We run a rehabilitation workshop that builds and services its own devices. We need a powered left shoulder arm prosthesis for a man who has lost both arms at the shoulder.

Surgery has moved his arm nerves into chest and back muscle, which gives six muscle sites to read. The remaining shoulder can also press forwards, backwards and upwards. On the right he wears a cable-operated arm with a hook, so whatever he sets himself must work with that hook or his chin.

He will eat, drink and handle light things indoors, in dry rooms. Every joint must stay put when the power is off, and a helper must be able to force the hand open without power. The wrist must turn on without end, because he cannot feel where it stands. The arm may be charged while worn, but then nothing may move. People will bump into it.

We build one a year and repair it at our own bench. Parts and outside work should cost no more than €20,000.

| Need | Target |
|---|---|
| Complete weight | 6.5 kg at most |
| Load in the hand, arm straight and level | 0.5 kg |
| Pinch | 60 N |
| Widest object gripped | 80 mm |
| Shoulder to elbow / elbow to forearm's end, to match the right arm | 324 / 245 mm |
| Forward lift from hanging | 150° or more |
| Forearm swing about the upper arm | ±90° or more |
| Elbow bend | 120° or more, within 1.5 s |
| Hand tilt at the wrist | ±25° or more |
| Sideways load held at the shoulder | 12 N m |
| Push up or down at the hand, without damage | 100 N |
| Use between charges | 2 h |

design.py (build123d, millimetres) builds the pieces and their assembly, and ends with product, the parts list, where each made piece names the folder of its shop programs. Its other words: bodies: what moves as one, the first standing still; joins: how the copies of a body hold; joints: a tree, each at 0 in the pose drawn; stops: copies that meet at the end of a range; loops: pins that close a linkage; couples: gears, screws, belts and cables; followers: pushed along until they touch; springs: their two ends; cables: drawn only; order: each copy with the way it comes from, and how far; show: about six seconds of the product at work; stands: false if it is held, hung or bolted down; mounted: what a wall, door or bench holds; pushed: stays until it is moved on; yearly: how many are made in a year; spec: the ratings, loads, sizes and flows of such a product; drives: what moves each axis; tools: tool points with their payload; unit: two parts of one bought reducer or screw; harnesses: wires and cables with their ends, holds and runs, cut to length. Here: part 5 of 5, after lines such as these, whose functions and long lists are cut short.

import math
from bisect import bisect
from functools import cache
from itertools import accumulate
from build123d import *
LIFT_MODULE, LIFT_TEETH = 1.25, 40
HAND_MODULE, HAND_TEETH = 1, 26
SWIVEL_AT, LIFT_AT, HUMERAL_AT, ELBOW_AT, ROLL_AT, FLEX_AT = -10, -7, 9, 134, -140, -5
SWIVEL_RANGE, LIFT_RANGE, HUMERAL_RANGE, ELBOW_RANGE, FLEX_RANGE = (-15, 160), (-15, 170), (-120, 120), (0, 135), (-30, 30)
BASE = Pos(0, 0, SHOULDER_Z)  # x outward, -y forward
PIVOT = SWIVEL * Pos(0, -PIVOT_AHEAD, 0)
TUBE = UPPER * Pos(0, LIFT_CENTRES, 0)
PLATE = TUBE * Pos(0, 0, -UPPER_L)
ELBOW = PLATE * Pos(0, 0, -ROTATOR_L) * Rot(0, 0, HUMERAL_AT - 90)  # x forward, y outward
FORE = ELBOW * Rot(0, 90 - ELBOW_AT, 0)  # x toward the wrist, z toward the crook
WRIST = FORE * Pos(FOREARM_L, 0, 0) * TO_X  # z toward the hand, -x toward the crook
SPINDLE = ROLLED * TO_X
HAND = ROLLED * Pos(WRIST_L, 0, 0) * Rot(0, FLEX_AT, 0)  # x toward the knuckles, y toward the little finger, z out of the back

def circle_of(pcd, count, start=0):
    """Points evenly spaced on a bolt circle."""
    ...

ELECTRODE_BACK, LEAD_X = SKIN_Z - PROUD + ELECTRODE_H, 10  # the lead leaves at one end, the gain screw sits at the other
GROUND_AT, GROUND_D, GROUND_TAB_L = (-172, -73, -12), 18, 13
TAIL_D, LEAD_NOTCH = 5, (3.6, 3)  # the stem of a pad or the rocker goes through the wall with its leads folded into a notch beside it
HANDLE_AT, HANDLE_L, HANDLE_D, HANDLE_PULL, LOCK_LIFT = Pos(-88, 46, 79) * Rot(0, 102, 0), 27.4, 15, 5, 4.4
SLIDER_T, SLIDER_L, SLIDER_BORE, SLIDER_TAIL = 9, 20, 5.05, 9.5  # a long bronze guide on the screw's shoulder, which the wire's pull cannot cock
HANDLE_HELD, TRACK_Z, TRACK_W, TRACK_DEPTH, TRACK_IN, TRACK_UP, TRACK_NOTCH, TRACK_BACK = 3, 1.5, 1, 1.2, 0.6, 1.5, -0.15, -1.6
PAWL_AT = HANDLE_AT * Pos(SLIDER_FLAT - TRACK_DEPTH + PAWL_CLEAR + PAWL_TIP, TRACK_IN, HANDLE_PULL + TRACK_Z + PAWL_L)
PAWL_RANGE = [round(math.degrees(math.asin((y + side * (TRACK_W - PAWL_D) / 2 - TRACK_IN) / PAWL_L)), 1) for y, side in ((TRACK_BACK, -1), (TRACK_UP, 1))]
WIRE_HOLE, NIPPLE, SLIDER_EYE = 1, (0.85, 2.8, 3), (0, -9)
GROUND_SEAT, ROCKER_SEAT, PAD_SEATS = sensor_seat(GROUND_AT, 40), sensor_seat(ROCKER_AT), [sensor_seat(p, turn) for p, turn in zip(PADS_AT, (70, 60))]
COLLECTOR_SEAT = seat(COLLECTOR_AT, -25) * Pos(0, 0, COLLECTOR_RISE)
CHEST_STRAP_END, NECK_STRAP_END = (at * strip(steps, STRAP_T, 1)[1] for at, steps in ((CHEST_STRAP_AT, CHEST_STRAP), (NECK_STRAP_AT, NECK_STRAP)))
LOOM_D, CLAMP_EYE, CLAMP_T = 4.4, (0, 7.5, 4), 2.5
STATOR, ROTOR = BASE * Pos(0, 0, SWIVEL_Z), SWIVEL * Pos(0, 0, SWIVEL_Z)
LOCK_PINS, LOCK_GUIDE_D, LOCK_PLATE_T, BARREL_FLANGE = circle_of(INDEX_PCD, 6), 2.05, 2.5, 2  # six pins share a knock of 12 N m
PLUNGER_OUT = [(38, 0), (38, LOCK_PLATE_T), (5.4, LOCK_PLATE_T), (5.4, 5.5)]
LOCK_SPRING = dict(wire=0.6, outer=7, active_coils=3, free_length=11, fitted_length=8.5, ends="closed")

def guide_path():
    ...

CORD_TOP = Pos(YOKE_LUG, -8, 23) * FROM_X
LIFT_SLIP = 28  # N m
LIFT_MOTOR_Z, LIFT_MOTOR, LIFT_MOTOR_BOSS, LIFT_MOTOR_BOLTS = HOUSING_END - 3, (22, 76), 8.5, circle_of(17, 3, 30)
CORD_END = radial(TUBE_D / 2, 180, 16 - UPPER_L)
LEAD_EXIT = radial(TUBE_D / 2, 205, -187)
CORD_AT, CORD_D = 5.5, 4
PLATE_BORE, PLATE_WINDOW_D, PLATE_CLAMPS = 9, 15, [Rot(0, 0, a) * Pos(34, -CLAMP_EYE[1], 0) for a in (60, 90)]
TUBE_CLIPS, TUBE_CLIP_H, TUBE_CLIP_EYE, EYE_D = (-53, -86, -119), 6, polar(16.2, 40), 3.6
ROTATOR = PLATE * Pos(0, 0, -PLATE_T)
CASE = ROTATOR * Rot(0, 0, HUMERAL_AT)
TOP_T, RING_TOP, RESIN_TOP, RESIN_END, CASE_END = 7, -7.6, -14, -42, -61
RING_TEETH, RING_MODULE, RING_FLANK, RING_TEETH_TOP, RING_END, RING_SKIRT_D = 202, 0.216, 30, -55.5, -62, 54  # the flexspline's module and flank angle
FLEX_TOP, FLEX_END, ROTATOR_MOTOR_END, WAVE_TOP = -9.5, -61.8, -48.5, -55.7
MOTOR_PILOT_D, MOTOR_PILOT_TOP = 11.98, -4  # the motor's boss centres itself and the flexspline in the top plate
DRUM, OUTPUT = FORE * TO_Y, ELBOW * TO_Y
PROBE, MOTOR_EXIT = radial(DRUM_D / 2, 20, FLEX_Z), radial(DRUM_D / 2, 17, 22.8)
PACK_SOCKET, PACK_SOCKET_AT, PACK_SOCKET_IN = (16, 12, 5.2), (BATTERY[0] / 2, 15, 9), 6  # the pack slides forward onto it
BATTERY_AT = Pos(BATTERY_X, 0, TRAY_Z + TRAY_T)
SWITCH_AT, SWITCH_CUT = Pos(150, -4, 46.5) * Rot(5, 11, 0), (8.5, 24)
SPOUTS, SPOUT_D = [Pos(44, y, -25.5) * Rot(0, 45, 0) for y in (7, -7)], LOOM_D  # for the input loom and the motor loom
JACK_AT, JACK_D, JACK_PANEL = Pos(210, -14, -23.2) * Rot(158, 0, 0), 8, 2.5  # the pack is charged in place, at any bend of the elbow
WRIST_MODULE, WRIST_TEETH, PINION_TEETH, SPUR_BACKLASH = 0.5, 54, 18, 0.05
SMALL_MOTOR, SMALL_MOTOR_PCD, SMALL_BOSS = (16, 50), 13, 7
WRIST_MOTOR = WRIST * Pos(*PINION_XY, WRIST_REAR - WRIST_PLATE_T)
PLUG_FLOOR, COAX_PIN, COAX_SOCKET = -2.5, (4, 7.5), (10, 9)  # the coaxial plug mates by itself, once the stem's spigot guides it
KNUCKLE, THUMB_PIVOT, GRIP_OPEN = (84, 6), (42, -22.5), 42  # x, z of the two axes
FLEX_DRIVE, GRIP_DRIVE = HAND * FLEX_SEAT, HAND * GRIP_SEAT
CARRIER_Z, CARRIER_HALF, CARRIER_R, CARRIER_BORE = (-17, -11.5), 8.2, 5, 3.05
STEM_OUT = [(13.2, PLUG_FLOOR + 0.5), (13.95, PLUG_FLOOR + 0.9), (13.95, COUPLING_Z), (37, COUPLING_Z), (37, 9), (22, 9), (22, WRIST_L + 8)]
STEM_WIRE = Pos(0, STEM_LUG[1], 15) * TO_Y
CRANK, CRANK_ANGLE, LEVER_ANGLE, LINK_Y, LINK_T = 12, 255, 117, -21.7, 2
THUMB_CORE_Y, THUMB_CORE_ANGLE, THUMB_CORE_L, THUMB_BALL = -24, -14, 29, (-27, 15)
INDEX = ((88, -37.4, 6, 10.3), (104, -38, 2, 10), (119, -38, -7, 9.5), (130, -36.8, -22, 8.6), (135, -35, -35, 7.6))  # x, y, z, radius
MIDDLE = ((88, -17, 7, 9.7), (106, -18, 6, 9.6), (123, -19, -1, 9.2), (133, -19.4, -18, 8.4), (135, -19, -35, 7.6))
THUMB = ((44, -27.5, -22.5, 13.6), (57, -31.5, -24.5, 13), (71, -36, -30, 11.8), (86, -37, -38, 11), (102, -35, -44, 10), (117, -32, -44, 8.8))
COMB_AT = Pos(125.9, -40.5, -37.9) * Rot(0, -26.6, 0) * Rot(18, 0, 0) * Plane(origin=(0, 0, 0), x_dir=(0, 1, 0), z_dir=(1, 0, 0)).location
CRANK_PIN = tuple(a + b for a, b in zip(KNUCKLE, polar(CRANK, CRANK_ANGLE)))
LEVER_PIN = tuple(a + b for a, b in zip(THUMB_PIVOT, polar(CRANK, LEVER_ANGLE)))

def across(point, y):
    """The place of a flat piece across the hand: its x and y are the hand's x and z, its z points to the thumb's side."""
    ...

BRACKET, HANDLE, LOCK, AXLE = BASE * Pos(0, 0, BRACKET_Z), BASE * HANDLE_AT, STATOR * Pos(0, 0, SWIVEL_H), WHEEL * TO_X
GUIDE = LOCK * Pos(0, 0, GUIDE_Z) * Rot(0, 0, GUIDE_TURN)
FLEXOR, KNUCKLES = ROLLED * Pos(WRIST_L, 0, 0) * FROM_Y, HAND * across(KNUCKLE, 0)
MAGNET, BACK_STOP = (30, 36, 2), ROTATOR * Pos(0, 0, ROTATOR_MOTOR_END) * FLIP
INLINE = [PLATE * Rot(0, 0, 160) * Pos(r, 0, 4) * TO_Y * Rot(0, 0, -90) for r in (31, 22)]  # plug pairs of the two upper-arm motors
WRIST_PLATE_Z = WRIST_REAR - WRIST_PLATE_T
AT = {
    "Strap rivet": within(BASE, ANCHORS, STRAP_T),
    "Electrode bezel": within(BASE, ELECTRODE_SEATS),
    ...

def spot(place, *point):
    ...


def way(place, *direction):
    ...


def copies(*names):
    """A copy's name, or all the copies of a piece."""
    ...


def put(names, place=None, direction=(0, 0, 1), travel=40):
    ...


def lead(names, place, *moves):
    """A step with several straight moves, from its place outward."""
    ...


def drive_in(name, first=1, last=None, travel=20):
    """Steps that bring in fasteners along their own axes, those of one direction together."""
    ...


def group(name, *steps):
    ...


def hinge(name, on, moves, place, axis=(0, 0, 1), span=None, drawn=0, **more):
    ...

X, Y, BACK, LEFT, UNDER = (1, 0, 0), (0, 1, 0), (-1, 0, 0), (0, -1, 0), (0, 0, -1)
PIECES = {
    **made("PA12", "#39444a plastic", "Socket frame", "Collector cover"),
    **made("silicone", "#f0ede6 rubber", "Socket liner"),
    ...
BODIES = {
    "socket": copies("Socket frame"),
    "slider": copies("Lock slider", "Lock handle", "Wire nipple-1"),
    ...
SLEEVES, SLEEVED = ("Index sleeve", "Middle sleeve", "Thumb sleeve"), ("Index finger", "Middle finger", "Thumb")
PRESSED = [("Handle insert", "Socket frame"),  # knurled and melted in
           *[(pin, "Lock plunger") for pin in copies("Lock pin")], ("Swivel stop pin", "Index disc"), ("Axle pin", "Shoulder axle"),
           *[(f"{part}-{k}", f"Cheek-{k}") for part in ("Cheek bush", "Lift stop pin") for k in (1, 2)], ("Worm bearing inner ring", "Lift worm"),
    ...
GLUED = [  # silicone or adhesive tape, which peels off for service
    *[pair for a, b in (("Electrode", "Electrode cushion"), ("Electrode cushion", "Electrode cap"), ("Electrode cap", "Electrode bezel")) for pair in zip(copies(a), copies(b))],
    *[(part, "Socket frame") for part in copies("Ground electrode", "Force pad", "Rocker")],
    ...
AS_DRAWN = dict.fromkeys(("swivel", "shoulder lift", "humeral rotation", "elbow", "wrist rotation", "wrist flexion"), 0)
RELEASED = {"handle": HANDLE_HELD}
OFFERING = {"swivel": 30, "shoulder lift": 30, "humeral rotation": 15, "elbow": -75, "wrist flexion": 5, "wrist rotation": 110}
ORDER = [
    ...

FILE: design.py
    group("upper arm", put("Shoulder axle"), put("Axle pin", PIVOT, X), put("@outer cheek", PIVOT, BACK), put("Key", PIVOT, Y),
          *[put(name, PIVOT, BACK) for name in ("Outer slip cone", "Lift wheel", "Inner slip cone", "Lift disc spring", "Axle sleeve", "@inner cheek", "Axle shim")],
          put("Axle washer", PIVOT, BACK), put("Axle end screw", PIVOT, BACK), put("@worm drive", TUBE, Y), *drive_in("Cheek dowel"), *drive_in("Cheek screw"),
          put("Arm tube", TUBE, UNDER, 110), *drive_in("Tube screw", 1, 2), put("Tube clip", TUBE, UNDER, 180), *drive_in("Lead bush", 1, 1), put("Jumper board", TUBE, LEFT)),
    group("rotator base", put("Rotator lower ring"), put(["Pilot bearing outer ring-2", "Pilot bearing inner ring-2"], CASE)),
    group("rotator motor", put(["Rotator motor", "Rotator motor shaft"]), put(["Rotator clutch case", "Rotator clutch hub"], BACK_STOP), *drive_in("Rotator clutch screw")),
    group("rotator", put("Rotator top plate"), put("Rotator upper ring", CASE, UNDER), put(["Rotator bearing inner ring", "Rotator bearing outer ring"], CASE, UNDER), put("Rotator lock ring", CASE, UNDER),
          put("Rotator flexspline", CASE, UNDER), put("@rotator motor", CASE, UNDER, 60), *drive_in("Rotator motor screw"), put("Rotator wave generator", CASE, UNDER),
          put("Ring gear", CASE, UNDER), put("@rotator base", CASE, UNDER), *drive_in("Case screw", travel=70), put("Mounting plate", PLATE), *drive_in("Mounting screw"),
          *drive_in("Loom clamp", 3), *drive_in("Clamp screw", 3)),
    group("elbow output", put("Output hub"), put("Ring magnet", DRUM), put(["Pilot bearing outer ring", "Pilot bearing inner ring"], DRUM), put("Elbow flexspline", DRUM),
          put("Flexspline washer", DRUM), *drive_in("Flexspline screw", travel=40)),
    group("elbow input", put("Elbow shaft"), put("Elbow wave generator", DRUM), *drive_in("Wave generator set screw")),
    group("elbow rotor", put("Rotor cup"), put("Elbow rotor", DRUM, UNDER)),
    group("elbow motor", put("Motor housing"), put("Pivot bush", DRUM), put(["Clutch case", "Clutch hub"], DRUM, UNDER), *drive_in("Clutch screw"), put("@elbow rotor", DRUM, UNDER),
          put("Elbow stator", DRUM, UNDER), *drive_in("Lead bush", 2, 2)),
    group("wrist motor", put("Wrist motor plate"), put(["Wrist motor", "Wrist motor shaft"], WRIST, UNDER), *drive_in("Wrist motor screw"), put("Wrist pinion", WRIST),
          *drive_in("Pinion set screw")),
    group("wrist", put("Wrist housing"), put(["Roller bearing outer ring", "Roller bearing inner ring"], WRIST), put("Wrist clamp ring", WRIST), *drive_in("Clamp ring screw"),
          put("Wrist spindle", WRIST), put("Drive pin", WRIST), put("Wrist gear", WRIST, UNDER), *drive_in("Wrist gear screw"), put("@wrist motor", WRIST, UNDER), *drive_in("Motor plate screw", travel=60),
          put(["Slip ring", "Slip ring rotor"], WRIST, UNDER, 80), *drive_in("Slip ring screw", travel=60)),
    *[group(name, put(f"Worm carrier-{k}"), put([f"Hand motor-{k}", f"Hand motor shaft-{k}"], place, UNDER), *drive_in("Hand motor screw", 2 * k - 1, 2 * k, 30), put(f"Hand worm-{k}", place),
            *drive_in("Hand worm set screw", k, k), put([f"Thrust bearing shaft washer-{k}", f"Thrust bearing housing washer-{k}"], place), put(f"Thrust block-{k}", place))
      for k, name, place in ((1, "flexor drive", FLEX_DRIVE), (2, "grip drive", GRIP_DRIVE))],
    group("flexor", put("Wrist stem"), put("Coaxial socket", SPINDLE, UNDER), *drive_in("Lead bush", 3), put("Coupling nut", SPINDLE, travel=50), put("Hand wheel-1", SPINDLE), put("Flexor axle", FLEXOR),
          *drive_in("Hex bush", 1, 2)),
    group("knuckle", put("Slip hub"), put("Grip wheel", KNUCKLES), put("Disc spring", KNUCKLES), put("Slip nut", KNUCKLES), put("Finger axle", KNUCKLES), *drive_in("Hex bush", 3)),
    group("thumb core", put("Thumb core"), put("Thumb spacer", HAND, Y)),
    group("linkage", put("Thumb link"), put("Crank core", HAND, Y), put("@thumb core", HAND, LEFT), *drive_in("Link pin")),
    group("hand", put("Hand plate-2"), put("@flexor", HAND, LEFT), put("@knuckle", HAND, LEFT), put("@flexor drive", FLEX_DRIVE, Y), put("@grip drive", GRIP_DRIVE, Y),
          *drive_in("Fitted screw", 5), *drive_in("Carrier screw", 3), put("Hand plate-1", HAND, LEFT), *drive_in("Fitted screw", 1, 4), *drive_in("Carrier screw", 1, 2), put("@linkage", HAND, LEFT),
          put("Flexor stop pin", HAND, LEFT), put("Grip stop pin", HAND, Y), put("Thumb post", HAND, LEFT, 60), put("Finger core-1", HAND, LEFT), put("Stop core-1", HAND, Y),
          lead("Palm shell", HAND, (1, 0, -4), (0, 0, -60)), put("Back shell", HAND),
          *drive_in("Palm screw", travel=30), *drive_in("Palm tie screw", travel=30),
          *[step for name, k in (("Thumb", 1), ("Middle finger", 3), ("Index finger", 2), ("Outer fingers", 4)) for step in (put(name, AT["Digit screw"][k - 1], X, 70), *drive_in("Digit screw", k, k))],
          *[{**put(sleeve), "along": f"{finger}-1"} for sleeve, finger in zip(SLEEVES, SLEEVED)], put("Wrist cuff", SPINDLE, UNDER)),
    group("lower shell", put("Lower shell"), put("Charge socket", FORE * JACK_AT), put("Charge socket nut", FORE * JACK_AT, UNDER, 20), put(["Main board", "Wrist board"], FORE), *drive_in("Board screw", travel=30)),
    group("tray", put("Battery tray"), put("Battery socket", FORE, X)),
    group("pack", put("Battery"), put("Battery pad", FORE)),
    group("upper shell", put("Upper shell"), put("Main switch", FORE * SWITCH_AT)),
    *[group(f"electrode {k}", put(f"Electrode-{k}"), put(f"Electrode cushion-{k}", p), put(f"Electrode cap-{k}", p)) for k, p in enumerate(AT["Electrode"], 1)],
    group("socket", put("Socket frame"), *[put(f"Backing plate-{k}", p, UNDER, 20) for k, p in enumerate(AT["Backing plate"], 1)], put("Bracket", BASE, X, 80), *drive_in("Bracket screw"),
          put("Socket liner", BASE, BACK, 200), put("Collector board", BASE * COLLECTOR_SEAT), *drive_in("Electrode bezel"),
          *[put(f"@electrode {k}", p, travel=25) for k, p in enumerate(AT["Electrode"], 1)],
          *drive_in("Electrode clip"), put("Ground tab", BASE * GROUND_SEAT), *drive_in("Electrode screw"), *drive_in("Clip screw"),
          put("Ground electrode", BASE * GROUND_SEAT), *[put(f"Force pad-{k}", p, UNDER, 20) for k, p in enumerate(AT["Force pad"], 1)], put("Rocker", BASE * ROCKER_SEAT, UNDER, 20),
          put("Collector cover", BASE * COLLECTOR_SEAT), *drive_in("Collector screw"),
          put("Handle insert", HANDLE), put("Lock pawl", HANDLE, BACK, 25), put("Handle pin", HANDLE, Y, 15), put("Lock slider", HANDLE),
          put("Handle screw", HANDLE, travel=45), put("Lock handle", HANDLE), put("Wire nipple-1", HANDLE, LEFT, 20),
          put("Buckle", BASE * CHEST_STRAP_END), put("Strap adjuster", BASE * NECK_STRAP_END), {"put": copies("Chest strap", "Shoulder strap"), "in_place": "tied"},
          *drive_in("Strap rivet"), *drive_in("Loom clamp", 1, 1), *drive_in("Clamp screw", 1, 1),
          put("@swivel", STATOR), put("Swivel housing", STATOR), put("@plunger", LOCK), put("Lock spring", LOCK), put("@lock", LOCK), *drive_in("Swivel screw"),
          put("Shoulder yoke", PIVOT, UNDER), *drive_in("Yoke screw"), *drive_in("Loom clamp", 2, 2), *drive_in("Clamp screw", 2, 2, 10), *drive_in("Cord post", 1, 1, 8)),
    put("Gear housing"), put(["Elbow bearing outer ring", "Elbow bearing inner ring"], DRUM, UNDER), put("@elbow output", DRUM), put("Circular spline", DRUM), put("@elbow input", DRUM),
    put("@elbow motor", DRUM), *drive_in("Spline screw", travel=40), put("Angle sensor", DRUM * PROBE), put("Inner frame plate", DRUM, UNDER), put("Outer frame plate", DRUM), *drive_in("Frame screw"),
    put("@wrist", WRIST, travel=70), *drive_in("Wrist screw"), put("@lower shell", FORE, UNDER), put("@tray", FORE), *drive_in("Tray screw"),
    put("@upper shell", FORE, travel=60), put("Elbow cover", FORE, travel=60), *drive_in("Shell screw"), *drive_in("Skin screw"), lead("@pack", FORE, (-34, 0, 0), (0, 0, 60)), put("Battery lid", FORE, travel=60),
    put("Hub spacer", DRUM, UNDER), put("Elbow yoke", ELBOW, travel=130),
    *drive_in("Ear screw"), put(["Pivot pin", "Elbow stop pin"], OUTPUT), *drive_in("Elbow cap"), put("Collar shim", ELBOW),
    put("@rotator", ELBOW, travel=100), *drive_in("Collar set screw"), put("@upper arm", TUBE), *drive_in("Tube screw", 3),
    *drive_in("Cord post", 2), lead("@socket", PIVOT, (2.4, 0, 0), (0, 0, 260)), *drive_in("Axle screw washer"), *drive_in("Axle screw"), put("Jumper cover", TUBE, LEFT, 20),
    *drive_in("Jumper screw"), put("@hand", WRIST), put("Comb", HAND * COMB_AT, BACK, 160),
]

# pins of the plugs, from pin 1
INPUTS = ["SENSOR_SUPPLY", *[f"EMG{k}" for k in range(1, 7)], "PAD1", "PAD2", "RAISE", "LOWER", "GND"]
ARM_MOTORS, WRIST_PAIR, HAND_PAIRS = ["LIFT_A", "LIFT_B", "ROTATOR_A", "ROTATOR_B"], ["WRIST_A", "WRIST_B"], ["FLEX_A", "FLEX_B", "GRIP_A", "GRIP_B"]
PACK, SWITCHED, WRIST_LINK = ["PACK", "THERMISTOR", "GND"], ["FUSED", "VBAT"], ["VBAT", "GND", "PAD1", "PAD2", "GRIP_A", "GRIP_B"]
PHASES, HALL, ANGLE, CHARGE = ["PHASE_U", "PHASE_V", "PHASE_W"], ["+5V", "HALL1", "HALL2", "HALL3", "GND"], ["+5V", "ANGLE", "GND"], ["CHARGER", "GND"]
COLOURS = ["red", "brown", "orange", "yellow", "green", "blue", "violet", "grey", "white", "pink", "red-white"]
SIGNAL, SMALL_POWER, POWER = "AWG30 PTFE", "AWG28 silicone", "AWG24 PTFE"


def plug(board, ref, **more):
    return {"board": f"{board} board-1", "ref": ref, **more}


def leads(copy, place, point, out, row, by="lead", pitch=0.8, **more):
    return {"on": copy, "by": by, "at": spot(place, *point), "out": way(place, *out), "row": way(place, *row), "pitch": pitch, **more}


def hold(place, point, along, **how):
    return {"at": spot(place, *point), "along": way(place, *along), **how}


def via(place, *points):
    return [spot(place, *p) for p in points]


def wires(nets, a, b, kind, amps=0.01, pins=None):
    """One wire for each net, pin to pin, or to the pins listed."""
    colour = lambda k, net: "black" if net == "GND" else COLOURS[k]
    return [[net, f"{a}.{k + 1}", f"{b}.{pins[k] if pins else k + 1}", f"{kind} {colour(k, net)}", amps] for k, net in enumerate(nets)]


def sleeved(colour, *run):
    return {"via": list(run), "cover": f"{colour} sleeve"}


def single(name, after, a, b, length, points, nets, kind=SIGNAL, amps=0.01):
    return {"name": name, "after": after, "ends": {"a": a, "b": b}, "runs": [["a", length, *points, "b"]], "wires": wires(nets, "a", "b", kind, amps)}


def inline(k, out, mate, **more):
    return leads("Mounting plate-1", INLINE[k], (0, 0, 0), out, Y, "JST SM 2", 2.5, mates=mate, **TAGGED, **more)


def elbow_holds(k):
    """Both ends of a loop round rotator and elbow."""
    return {"clamp": hold(PLATE * PLATE_CLAMPS[k], CLAMP_EYE, X, by=f"Loom clamp-{k + 3}", after="Tube screw-3"), "spout": hold(FORE * SPOUTS[k], (0, 0, 0), Z, by="Lower shell-1")}


def electrode_lead(k):
    return leads(f"Electrode-{k}", AT["Electrode"][k - 1], (LEAD_X, 0, 0), Z, Y, "solder")


Z, TAGGED = (0, 0, 1), {"keyed": "numbered tags on lead and board"}
CHEST_RUNS = ((120, (-92, -15, 40), (-74, -13, 27), (-57, 1, 22)), (160, (-140, -43, 33), (-122, -40, 31), (-105, -32, 31), (-76, -15, 25), (-56, 1, 19)), (84, (-62, -16, 2), (-53, 2, 12)),
              (174, (-97, -58, -35), (-75, -34, -19), (-56, -7, -5)), (114, (-58, -13, -23), (-50, 5, -3)))  # free length, and where each electrode's lead is laid
HARNESSES = [
    {"name": "Chest leads", "after": "Collector board-1",
     "ends": {**{f"e{k}": electrode_lead(k) for k in range(1, 6)}, **{f"j{k}": plug("Collector", f"J{k}", **TAGGED) for k in (1, 2, 3, 4, 5, 7)},
              "dome": leads("Ground electrode-1", BASE * GROUND_SEAT, (GROUND_D / 2, 0, 6), X, Y)},
     "holds": {"t1": hold(BASE, (-44.5, 26, 19), (0.15, 0.85, 0.5), by="tape", on="Socket frame-1"), "t2": hold(BASE, (-46, 42, 35), (-0.2, 0.7, 0.65), by="tape", on="Socket frame-1")},
     "runs": [*[sleeved("grey", f"e{k}", length, *via(BASE, *points), "t1") for k, (length, *points) in enumerate(CHEST_RUNS, 1)],
              ["dome", 185, *via(BASE, (-152, -66, 16), (-135, -50, 27), (-105, -35, 28), (-76, -17, 22), (-55, 1, 16)), "t1"], ["t1", 24, "t2"],
              *[["t2", length, f"j{k}"] for k, length in ((1, 65), (2, 60), (3, 50), (4, 50), (5, 50), (7, 55))]],
     "wires": [*[w for k in range(1, 6) for w in wires(["+5V", f"ELECTRODE{k}", "GND"], f"e{k}", f"j{k}", SIGNAL)], ["REFERENCE", "dome.1", "j7.1", f"{SIGNAL} black", 0.001]]},
    single("Back electrode lead", "Collector board-1", electrode_lead(6), plug("Collector", "J6", **TAGGED), 122, via(BASE, (-75, 133, -20), (-68, 122, 20), (-64, 120, 36)), ["+5V", "ELECTRODE6", "GND"]),
    single("Front pad lead", "Collector board-1", leads("Force pad-1", AT["Force pad"][0], (TAIL_D / 2, 0, 2.5), X, Y), plug("Collector", "J8", fitted_in_place=True, **TAGGED), 85,
           via(BASE, (-38, 38, 10), (-40, 48, 29), (-38, 66, 42)), ["+5V", "PAD1"]),
    single("Rear pad lead", "Collector board-1", leads("Force pad-2", AT["Force pad"][1], (TAIL_D / 2, 0, 2.5), X, Y), plug("Collector", "J9", fitted_in_place=True, **TAGGED), 55,
           via(BASE, (-58, 117, 15), (-59, 121, 30)), ["+5V", "PAD2"]),
    single("Rocker lead", "Collector board-1", leads("Rocker-1", BASE * ROCKER_SEAT, (TAIL_D / 2, 0, 2.5), X, Y), plug("Collector", "J10", fitted_in_place=True, **TAGGED), 110,
           via(BASE, (-72, 68, 62), (-88, 74, 69), (-100, 96, 63), (-94, 116, 56)), ["RAISE", "GND", "LOWER"]),
    {"name": "Shoulder loom", "after": "Axle screw-2", "ends": {"a": plug("Collector", "J11"), "b": plug("Jumper", "J1", **TAGGED)},
     "holds": {"clamp": hold(AT["Loom clamp"][0], CLAMP_EYE, BACK, by="Loom clamp-1"), "yoke": hold(AT["Loom clamp"][1], CLAMP_EYE, BACK, by="Loom clamp-2"),
               **{f"c{k}": hold(p, (*TUBE_CLIP_EYE, 0), UNDER, by=f"Tube clip-{k}") for k, p in enumerate(AT["Tube clip"], 1)}},
     "runs": [["a", 70, "clamp"], sleeved("red", "clamp", 95, *via(BASE, (14, 46, 29), (8, 22, 22)), "yoke"),
              sleeved("red", "yoke", 135, *via(PIVOT, (42, 27, -10), (42, 34, -34), (22, 40, -28)), "c1"),
              ["c1", 34, "c2", 34, "c3", 75, *via(TUBE, (14, 7, -136), (15, -5, -148), (7, -17, -147)), "b"]],
     "wires": wires(INPUTS, "a", "b", "AWG30 silicone")},
    *[{"name": f"{name} motor leads", "after": "Tube screw-3",
       "ends": {"motor": leads(f"{name} motor-1", place, (0, 0, z), out, X, pitch=1.1), "plug": inline(k, Z, f"Motor loom.{name}", fitted_in_place=True)},
       "holds": {"exit": hold(TUBE * LEAD_EXIT, (2.2 * k - 1.1, 0, 0), Z, by="glue", on="Lead bush-1")},
       "runs": [["motor", inside, "exit", outside, *via(INLINE[k], (12, 0, 22)), "plug"]], "wires": wires(ARM_MOTORS[2 * k:2 * k + 2], "motor", "plug", POWER, 2.4)}
      for k, (name, place, z, out, inside, outside) in enumerate((("Lift", TUBE, LIFT_MOTOR_Z - LIFT_MOTOR[1], UNDER, 68, 60), ("Rotator", ROTATOR, MOTOR_PILOT_TOP, Z, 49, 52)))],
    {"name": "Input loom", "after": "@lower shell",
     "ends": {"inputs": plug("Jumper", "J2", after="Tube screw-3", **TAGGED), "j3": plug("Main", "J3", fitted_in_place=True)}, "holds": elbow_holds(0),
     "runs": [["inputs", 138, *via(TUBE, (0, -15, -160), (-12, -9, -172), (-11, 11, -178), (5, 16, -200)), "clamp"],
              sleeved("grey", "clamp", 330, *via(ELBOW, (-56, 40, 70), (-48, 38, -20), (-15, 20, -78), (35, 7, -45)), "spout"), ["spout", 60, *via(FORE, (56, 7, -8), (66, 5, 3)), "j3"]],
     "wires": wires(INPUTS, "j3", "inputs", "AWG30 silicone", pins=range(len(INPUTS), 0, -1))},
    {"name": "Motor loom", "after": "@lower shell",
     "ends": {"j4": plug("Main", "J4", fitted_in_place=True), **{name: inline(k, UNDER, f"{name} motor leads.plug", after="Tube screw-3") for k, name in enumerate(("Lift", "Rotator"))}},
     "holds": elbow_holds(1),
     "runs": [["Lift", 32, "clamp"], ["Rotator", 26, "clamp"], sleeved("grey", "clamp", 320, *via(ELBOW, (-62, 14, 70), (-52, 14, -20), (-15, 0, -75), (35, -5, -45)), "spout"),
              ["spout", 54, *via(FORE, (54, -4, -5), (59, -4, 4)), "j4"]],
     "wires": [*wires(ARM_MOTORS[:2], "Lift", "j4", "AWG24 silicone", 2.4), *wires(ARM_MOTORS[2:], "Rotator", "j4", "AWG24 silicone", 2.4, (3, 4))]},
    {"name": "Elbow motor leads", "after": "@lower shell",
     "ends": {"motor": leads("Elbow stator-1", DRUM * MOTOR_EXIT, (0, 0, -8.3), Z, Y, pins={str(k): spot(DRUM * MOTOR_EXIT, *p, -8.3) for k, p in enumerate(circle_of(2.6, 8), 1)}),
              "j5": plug("Main", "J5", fitted_in_place=True), "j6": plug("Main", "J6", fitted_in_place=True)},
     "holds": {"t": hold(FORE, (52, 26, 2), (1, 0, 0.2), by="tape", on="Outer frame plate-1")},
     "runs": [sleeved("black", "motor", 39, "t"), ["t", 36, *via(FORE, (69, 22, 12)), "j5"], ["t", 36, *via(FORE, (68, 15, 2)), "j6"]],
     "wires": [*wires(PHASES, "j5", "motor", "AWG22 PTFE", 2.5), *wires(HALL, "j6", "motor", SIGNAL, pins=range(4, 9))]},
    single("Angle sensor lead", "@lower shell", leads("Angle sensor-1", DRUM * PROBE, (0, 0, 1.5), Z, X), plug("Main", "J7"), 60, via(FORE, (50, -18, -6), (68, -18, 1)), ANGLE),
    single("Wrist link", "@lower shell", plug("Main", "J8"), plug("Wrist", "J1"), 35, via(FORE, (157, 0, 6)), ["WRIST_SUPPLY>VBAT", *WRIST_LINK[1:]], "AWG26 silicone", 1),
    single("Wrist motor leads", "@lower shell", leads("Wrist motor-1", WRIST_MOTOR, (4, 0, -SMALL_MOTOR[1]), UNDER, Y, pitch=1.1), plug("Wrist", "J2"), 29, via(FORE, (166, 8, 7)), WRIST_PAIR, SMALL_POWER, 0.3),
    single("Slip ring leads", "@lower shell", leads("Slip ring-1", WRIST, (0, 0, WRIST_PLATE_Z - 15), UNDER, Y, pitch=1.1), plug("Wrist", "J3"), 23, via(FORE, (197, 0, 4)), HAND_PAIRS, SMALL_POWER, 0.7),
    single("Battery lead", "@lower shell", leads("Battery socket-1", FORE * BATTERY_AT * Pos(*PACK_SOCKET_AT), (PACK_SOCKET[0] - PACK_SOCKET_IN, 0, 0), X, Y, "solder", 3.5), plug("Main", "J1"), 100,
           via(FORE, (188, 18, 15), (176, 20, 6), (150, 18, 9)), PACK, "AWG16 PTFE", 9),
    single("Charge lead", "@lower shell", leads("Charge socket-1", FORE * JACK_AT, (0, 0, -13), UNDER, Y, "solder", 3), plug("Main", "J9"), 80,
           via(FORE, (198, -12, -2), (170, -12, 2), (150, -11, 5)), CHARGE, POWER, 1),
    single("Switch leads", "@lower shell", leads("Main switch-1", FORE * SWITCH_AT, (SWITCH_CUT[0] / 2 - 0.1, -6, -7), X, Y, "solder", 3), plug("Main", "J2"), 110,
           via(FORE, (175, -13, 33), (195, -14, 22), (180, -17, 7), (146, -17, 9)), SWITCHED, "AWG16 PTFE", 9),
    {"name": "Hand leads", "after": "Stop core-1",
     "ends": {"ring": leads("Coaxial socket-1", SPINDLE, (0, 0, STEM_OUT[0][1] + COAX_SOCKET[1]), Z, X, "solder", 1.1),
              **{name: leads(f"Hand motor-{k}", drive, (0, -SMALL_MOTOR[0] / 2, CARRIER_Z[0] - SMALL_MOTOR[1] + 4), LEFT, Z, pitch=1.1) for k, name, drive in ((1, "flexor", FLEX_DRIVE), (2, "grip", GRIP_DRIVE))}},
     "holds": {"bush": hold(SPINDLE * STEM_WIRE, (0, 0, 0), Z, by="glue", on="Lead bush-3"), "g": hold(HAND, (13, 11.6, 6), X, tie="Hand plate-2")},
     "runs": [["ring", 16, "bush", 42, *via(SPINDLE, (0, 14, 22), (3, 14, 36)), "g"], ["g", 60, *via(HAND, (28, 12, 2), (54, 6, 2)), "flexor"],
              ["g", 26, *via(HAND, (23, 7, 3)), "grip"]],
     "wires": [*wires(HAND_PAIRS[:2], "flexor", "ring", SMALL_POWER, 0.7), *wires(HAND_PAIRS[2:], "grip", "ring", SMALL_POWER, 0.7, (3, 4))]},
]

product = {
    "name": "Powered shoulder arm prosthesis",
    "yearly": 1,
    "pieces": PIECES,
    "bodies": BODIES,
    "joins": [*[[*copies(*pair), "press"] for pair in PRESSED], *[[*copies(*pair), "glue"] for pair in GLUED], ["Chest strap-1", "Buckle-1", "tie"],
              ["Shoulder strap-1", "Strap adjuster-1", "tie"], ["Socket liner-1", "Socket frame-1", "snap"], *[["Battery lid-1", f"{side} frame plate-1", "snap"] for side in ("Inner", "Outer")]],
    "joints": [
        {"name": "handle", "type": "slide", "on": "socket", "moves": "slider", "at": spot(HANDLE), "axis": way(HANDLE, *UNDER), "range": [0, HANDLE_PULL]},
        hinge("pawl", "socket", "pawl", BASE * PAWL_AT, X, PAWL_RANGE),
        {"name": "lock", "type": "slide", "on": "socket", "moves": "plunger", "at": spot(LOCK), "axis": way(LOCK), "range": [0, LOCK_LIFT]},
        hinge("swivel", "socket", "yoke", STATOR, span=SWIVEL_RANGE, drawn=SWIVEL_AT, after=RELEASED, holds_by=["Lock pin-1", "Index disc-1"]),
        hinge("shoulder lift", "yoke", "upper arm", PIVOT, BACK, LIFT_RANGE, LIFT_AT),
        hinge("lift worm", "upper arm", "lift worm", TUBE),
        hinge("humeral rotation", "upper arm", "elbow yoke", ROTATOR * Pos(0, 0, RESIN_TOP), span=HUMERAL_RANGE, drawn=HUMERAL_AT),
        hinge("rotator input", "elbow yoke", "rotator input", ROTATOR * Pos(0, 0, ROTATOR_MOTOR_END)),
        hinge("elbow", "elbow yoke", "forearm", ELBOW, LEFT, ELBOW_RANGE, ELBOW_AT),
        hinge("elbow input", "forearm", "elbow input", ELBOW, LEFT),
        hinge("wrist rotation", "forearm", "wrist", WRIST),
        hinge("wrist pinion", "forearm", "wrist pinion", WRIST_MOTOR),
        hinge("wrist flexion", "wrist", "hand", HAND, Y, FLEX_RANGE, FLEX_AT),
        hinge("flexor worm", "hand", "flexor worm", FLEX_DRIVE),
        hinge("grip", "hand", "fingers", KNUCKLES, span=(0, GRIP_OPEN), after=AS_DRAWN),
        hinge("grip worm", "hand", "grip worm", GRIP_DRIVE),
        hinge("link", "fingers", "link", HAND * across(CRANK_PIN, LINK_Y)),
        hinge("thumb", "hand", "thumb", HAND * across(THUMB_PIVOT, THUMB_CORE_Y)),
    ],
    "loops": [{"between": ["link", "thumb"], "at": spot(HAND * across(LEVER_PIN, LINK_Y)), "axis": way(KNUCKLES)}],
    "stops": [
        {"joint": "handle", "at": HANDLE_PULL, "between": ["Lock slider-1", "Socket frame-1"]},
        {"joint": "handle", "at": 0, "between": ["Lock slider-1", "Handle screw-1"]},
        *[{"joint": "swivel", "at": a - SWIVEL_AT, "between": ["Swivel stop pin-1", "Swivel housing-1"]} for a in SWIVEL_RANGE],
        *[{"joint": "shoulder lift", "at": a - LIFT_AT, "between": ["Lift stop pin-1", "Outer slip cone-1"]} for a in LIFT_RANGE],
        {"joint": "wrist flexion", "at": FLEX_RANGE[1] - FLEX_AT, "between": ["Flexor stop pin-1", "Wrist stem-1"]},
        {"joint": "wrist flexion", "at": FLEX_RANGE[0] - FLEX_AT, "between": ["Thrust block-1", "Wrist stem-1"]},
        {"joint": "grip", "at": GRIP_OPEN, "between": ["Stop core-1", "Grip stop pin-1"]},
        *[{"joint": "elbow", "at": a - ELBOW_AT, "between": ["Outer frame plate-1", "Elbow stop pin-1"]} for a in ELBOW_RANGE],
        *[{"joint": "humeral rotation", "at": a - HUMERAL_AT, "between": ["Rotator upper ring-1", "Rotator top plate-1"]} for a in HUMERAL_RANGE],
    ],
    "couples": [
        {"follows": "lock", "drive": "handle", "ratio": LOCK_LIFT / HANDLE_PULL, "cable": True},
        {"follows": "lift worm", "drive": "shoulder lift", "ratio": -LIFT_TEETH, "between": ["Lift worm-1", "Lift wheel-1"]},
        {"follows": "rotator input", "drive": "humeral rotation", "ratio": RING_TEETH / 2 - 1, "between": ["Rotator wave generator-1", "Rotator flexspline-1"], "unit": True},
        {"follows": "elbow input", "drive": "elbow", "ratio": 100, "between": ["Elbow wave generator-1", "Elbow flexspline-1"], "unit": True},
        {"follows": "wrist pinion", "drive": "wrist rotation", "ratio": -WRIST_TEETH / PINION_TEETH, "between": ["Wrist pinion-1", "Wrist gear-1"]},
        {"follows": "flexor worm", "drive": "wrist flexion", "ratio": -HAND_TEETH, "between": ["Hand worm-1", "Hand wheel-1"]},
        {"follows": "grip worm", "drive": "grip", "ratio": -HAND_TEETH, "between": ["Hand worm-2", "Grip wheel-1"]},
    ],
    "followers": [{"joint": "pawl", "between": ["Lock pawl-1", "Lock slider-1"], "pushed": True}],
    "drives": [  # the peaks are what the bridges' current limits give
        {"joint": "shoulder lift", "by": ["Lift motor-1", "Lift motor shaft-1"], "rated": 23, "peak": 24, "speed": 16},  # 40 to 1 at 0.29, from rest and with the bushes
        {"joint": "humeral rotation", "by": ["Rotator motor-1", "Rotator motor shaft-1"], "rated": 5.6, "peak": 8, "speed": 100},  # 101 to 1 at 0.7
        {"joint": "elbow", "by": ["Elbow stator-1", "Elbow rotor-1"], "rated": 7, "peak": 14, "speed": 120},  # 100 to 1 at 0.7
        {"joint": "wrist rotation", "by": ["Wrist motor-1", "Wrist motor shaft-1"], "rated": 0.8, "peak": 1.3, "speed": 80},  # 3 to 1 at 0.9
        {"joint": "wrist flexion", "by": ["Hand motor-1", "Hand motor shaft-1"], "rated": 3.1, "peak": 4.2, "speed": 35},  # 26 to 1 at 0.35
        {"joint": "grip", "by": ["Hand motor-2", "Hand motor shaft-2"], "rated": 3.1, "peak": 7.7, "speed": 35},  # a pinch of 60 N, which the worm then holds
    ],
    "tools": [{"on": "Thumb-1", "at": spot(HAND, *THUMB[-1][:3]), "payload_kg": 0.5}],  # a full cup
    "springs": [{"copy": "Lock spring-1", "from": ["plunger", spot(LOCK, 0, 0, LOCK_PLATE_T)], "to": ["socket", spot(LOCK, 0, 0, LOCK_PLATE_T + LOCK_SPRING["fitted_length"])]}],
    # Supply: the 11.1 V pack feeds VBAT (9 A) through a 10 A fuse and the red main switch, which stops every drive.
    # A medical 12.6 V 1 A charger fills the pack in the arm, by charge socket, 1.5 A fuse and diode; no drive runs while it is plugged in.
    # The main board then holds both force pads' signals low, which stops the wrist board's two drives as well.
    # The main board measures VBAT and beeps from 10.8 V down, with about a tenth of the charge left.
    # VBAT feeds +5V (0.1 A) on the main board, and the wrist board through a 2 A fuse. The main board measures the current of each of its motors, and ends a stall in half a second.
    # Lift and rotator motors: bridges Q1 to Q8 (limited to 2.5 and 2.9 A, off at rest and at a short), each behind a 3 A fuse, by the motor loom and the arm motor leads.
    # Elbow motor and its Hall sensors: three-phase bridge Q9 to Q14 (limited to 4.9 A), by the elbow motor leads. Elbow angle: main board, by the angle sensor lead.
    # Grip motor: bridge U5 (limited to 1.85 A), by the wrist link, the slip ring and the hand leads.
    # Wrist motor and flexor motor: bridges U2 (0.35 A) and U3 (1 A) of the wrist board, the flexor by the slip ring and the hand leads.
    # Six electrodes, two force pads and the rocker: +5V behind a 0.1 A fuse and inputs of the main board, by collector board, shoulder loom, jumper board and input loom.
    "harnesses": HARNESSES,
    "cables": [  # the lock's pull wire, and one elastic cord that offsets little of the weight
        {"d": 0.8, "finish": "steel", "through": [*[["slider", spot(AT["Wire nipple"][0], 0, 0, z)] for z in (NIPPLE[2], -SLIDER_T)],
                                                  *[["socket", spot(GUIDE, *guide_path().position_at(t))] for t in (1, 0.75, 0.5, 0.25, 0)],
                                                  *[["plunger", spot(LOCK, 0, 0, z)] for z in (PLUNGER_OUT[-1][1], 0.5)]]},
        {"d": CORD_D, "finish": "#6b4226 rubber", "through": [["yoke", spot(PIVOT * CORD_TOP, 0, 0, CORD_AT)], ["upper arm", spot(TUBE * CORD_END, 0, 0, CORD_AT)]]},
    ],
    "order": ORDER,
    "show": [
        {"move": {**AS_DRAWN, "shoulder lift": 70, "elbow": -20, "wrist flexion": 25}, "seconds": 4.4},
        {"move": {"humeral rotation": -30, "elbow": -5, "wrist flexion": -15, "wrist rotation": 40}, "seconds": 1.2},
        *[{"move": {"handle": to}, "seconds": 1} for to in (HANDLE_PULL, HANDLE_HELD)],
        {"move": OFFERING, "seconds": 2.5},
        {"move": {**OFFERING, "grip": GRIP_OPEN}, "seconds": 1.2},
        {"move": {**AS_DRAWN, "grip": 0}, "seconds": 1.9},
        *[{"move": {"handle": to}, "seconds": 1} for to in (HANDLE_PULL, 0)],
    ],
    "spec": {"grams": 5770, "volts": 11.1, "run_hours": 2,
             "loads": [{"joint": "swivel", "newton_metres": 12}, {"joint": "shoulder lift", "newton_metres": LIFT_SLIP},
                       *[{"on": copy, "newtons": newtons, "way": way(HAND * COMB_AT, 0, 0, side), "at": spot(HAND, *rows[-1][:3])}
                         for copy, rows, newtons, side in (("Thumb-1", THUMB, 60, -1), ("Index finger-1", INDEX, 30, 1), ("Middle finger-1", MIDDLE, 30, 1),  # the pinch
                                                           ("Thumb-1", THUMB, 115, -1), ("Index finger-1", INDEX, 135, 1))]]},  # one digit prised until the clutch slips
    "stands": False,
    "mounted": ["Socket liner-1"],  # worn on the body and held by the straps
}
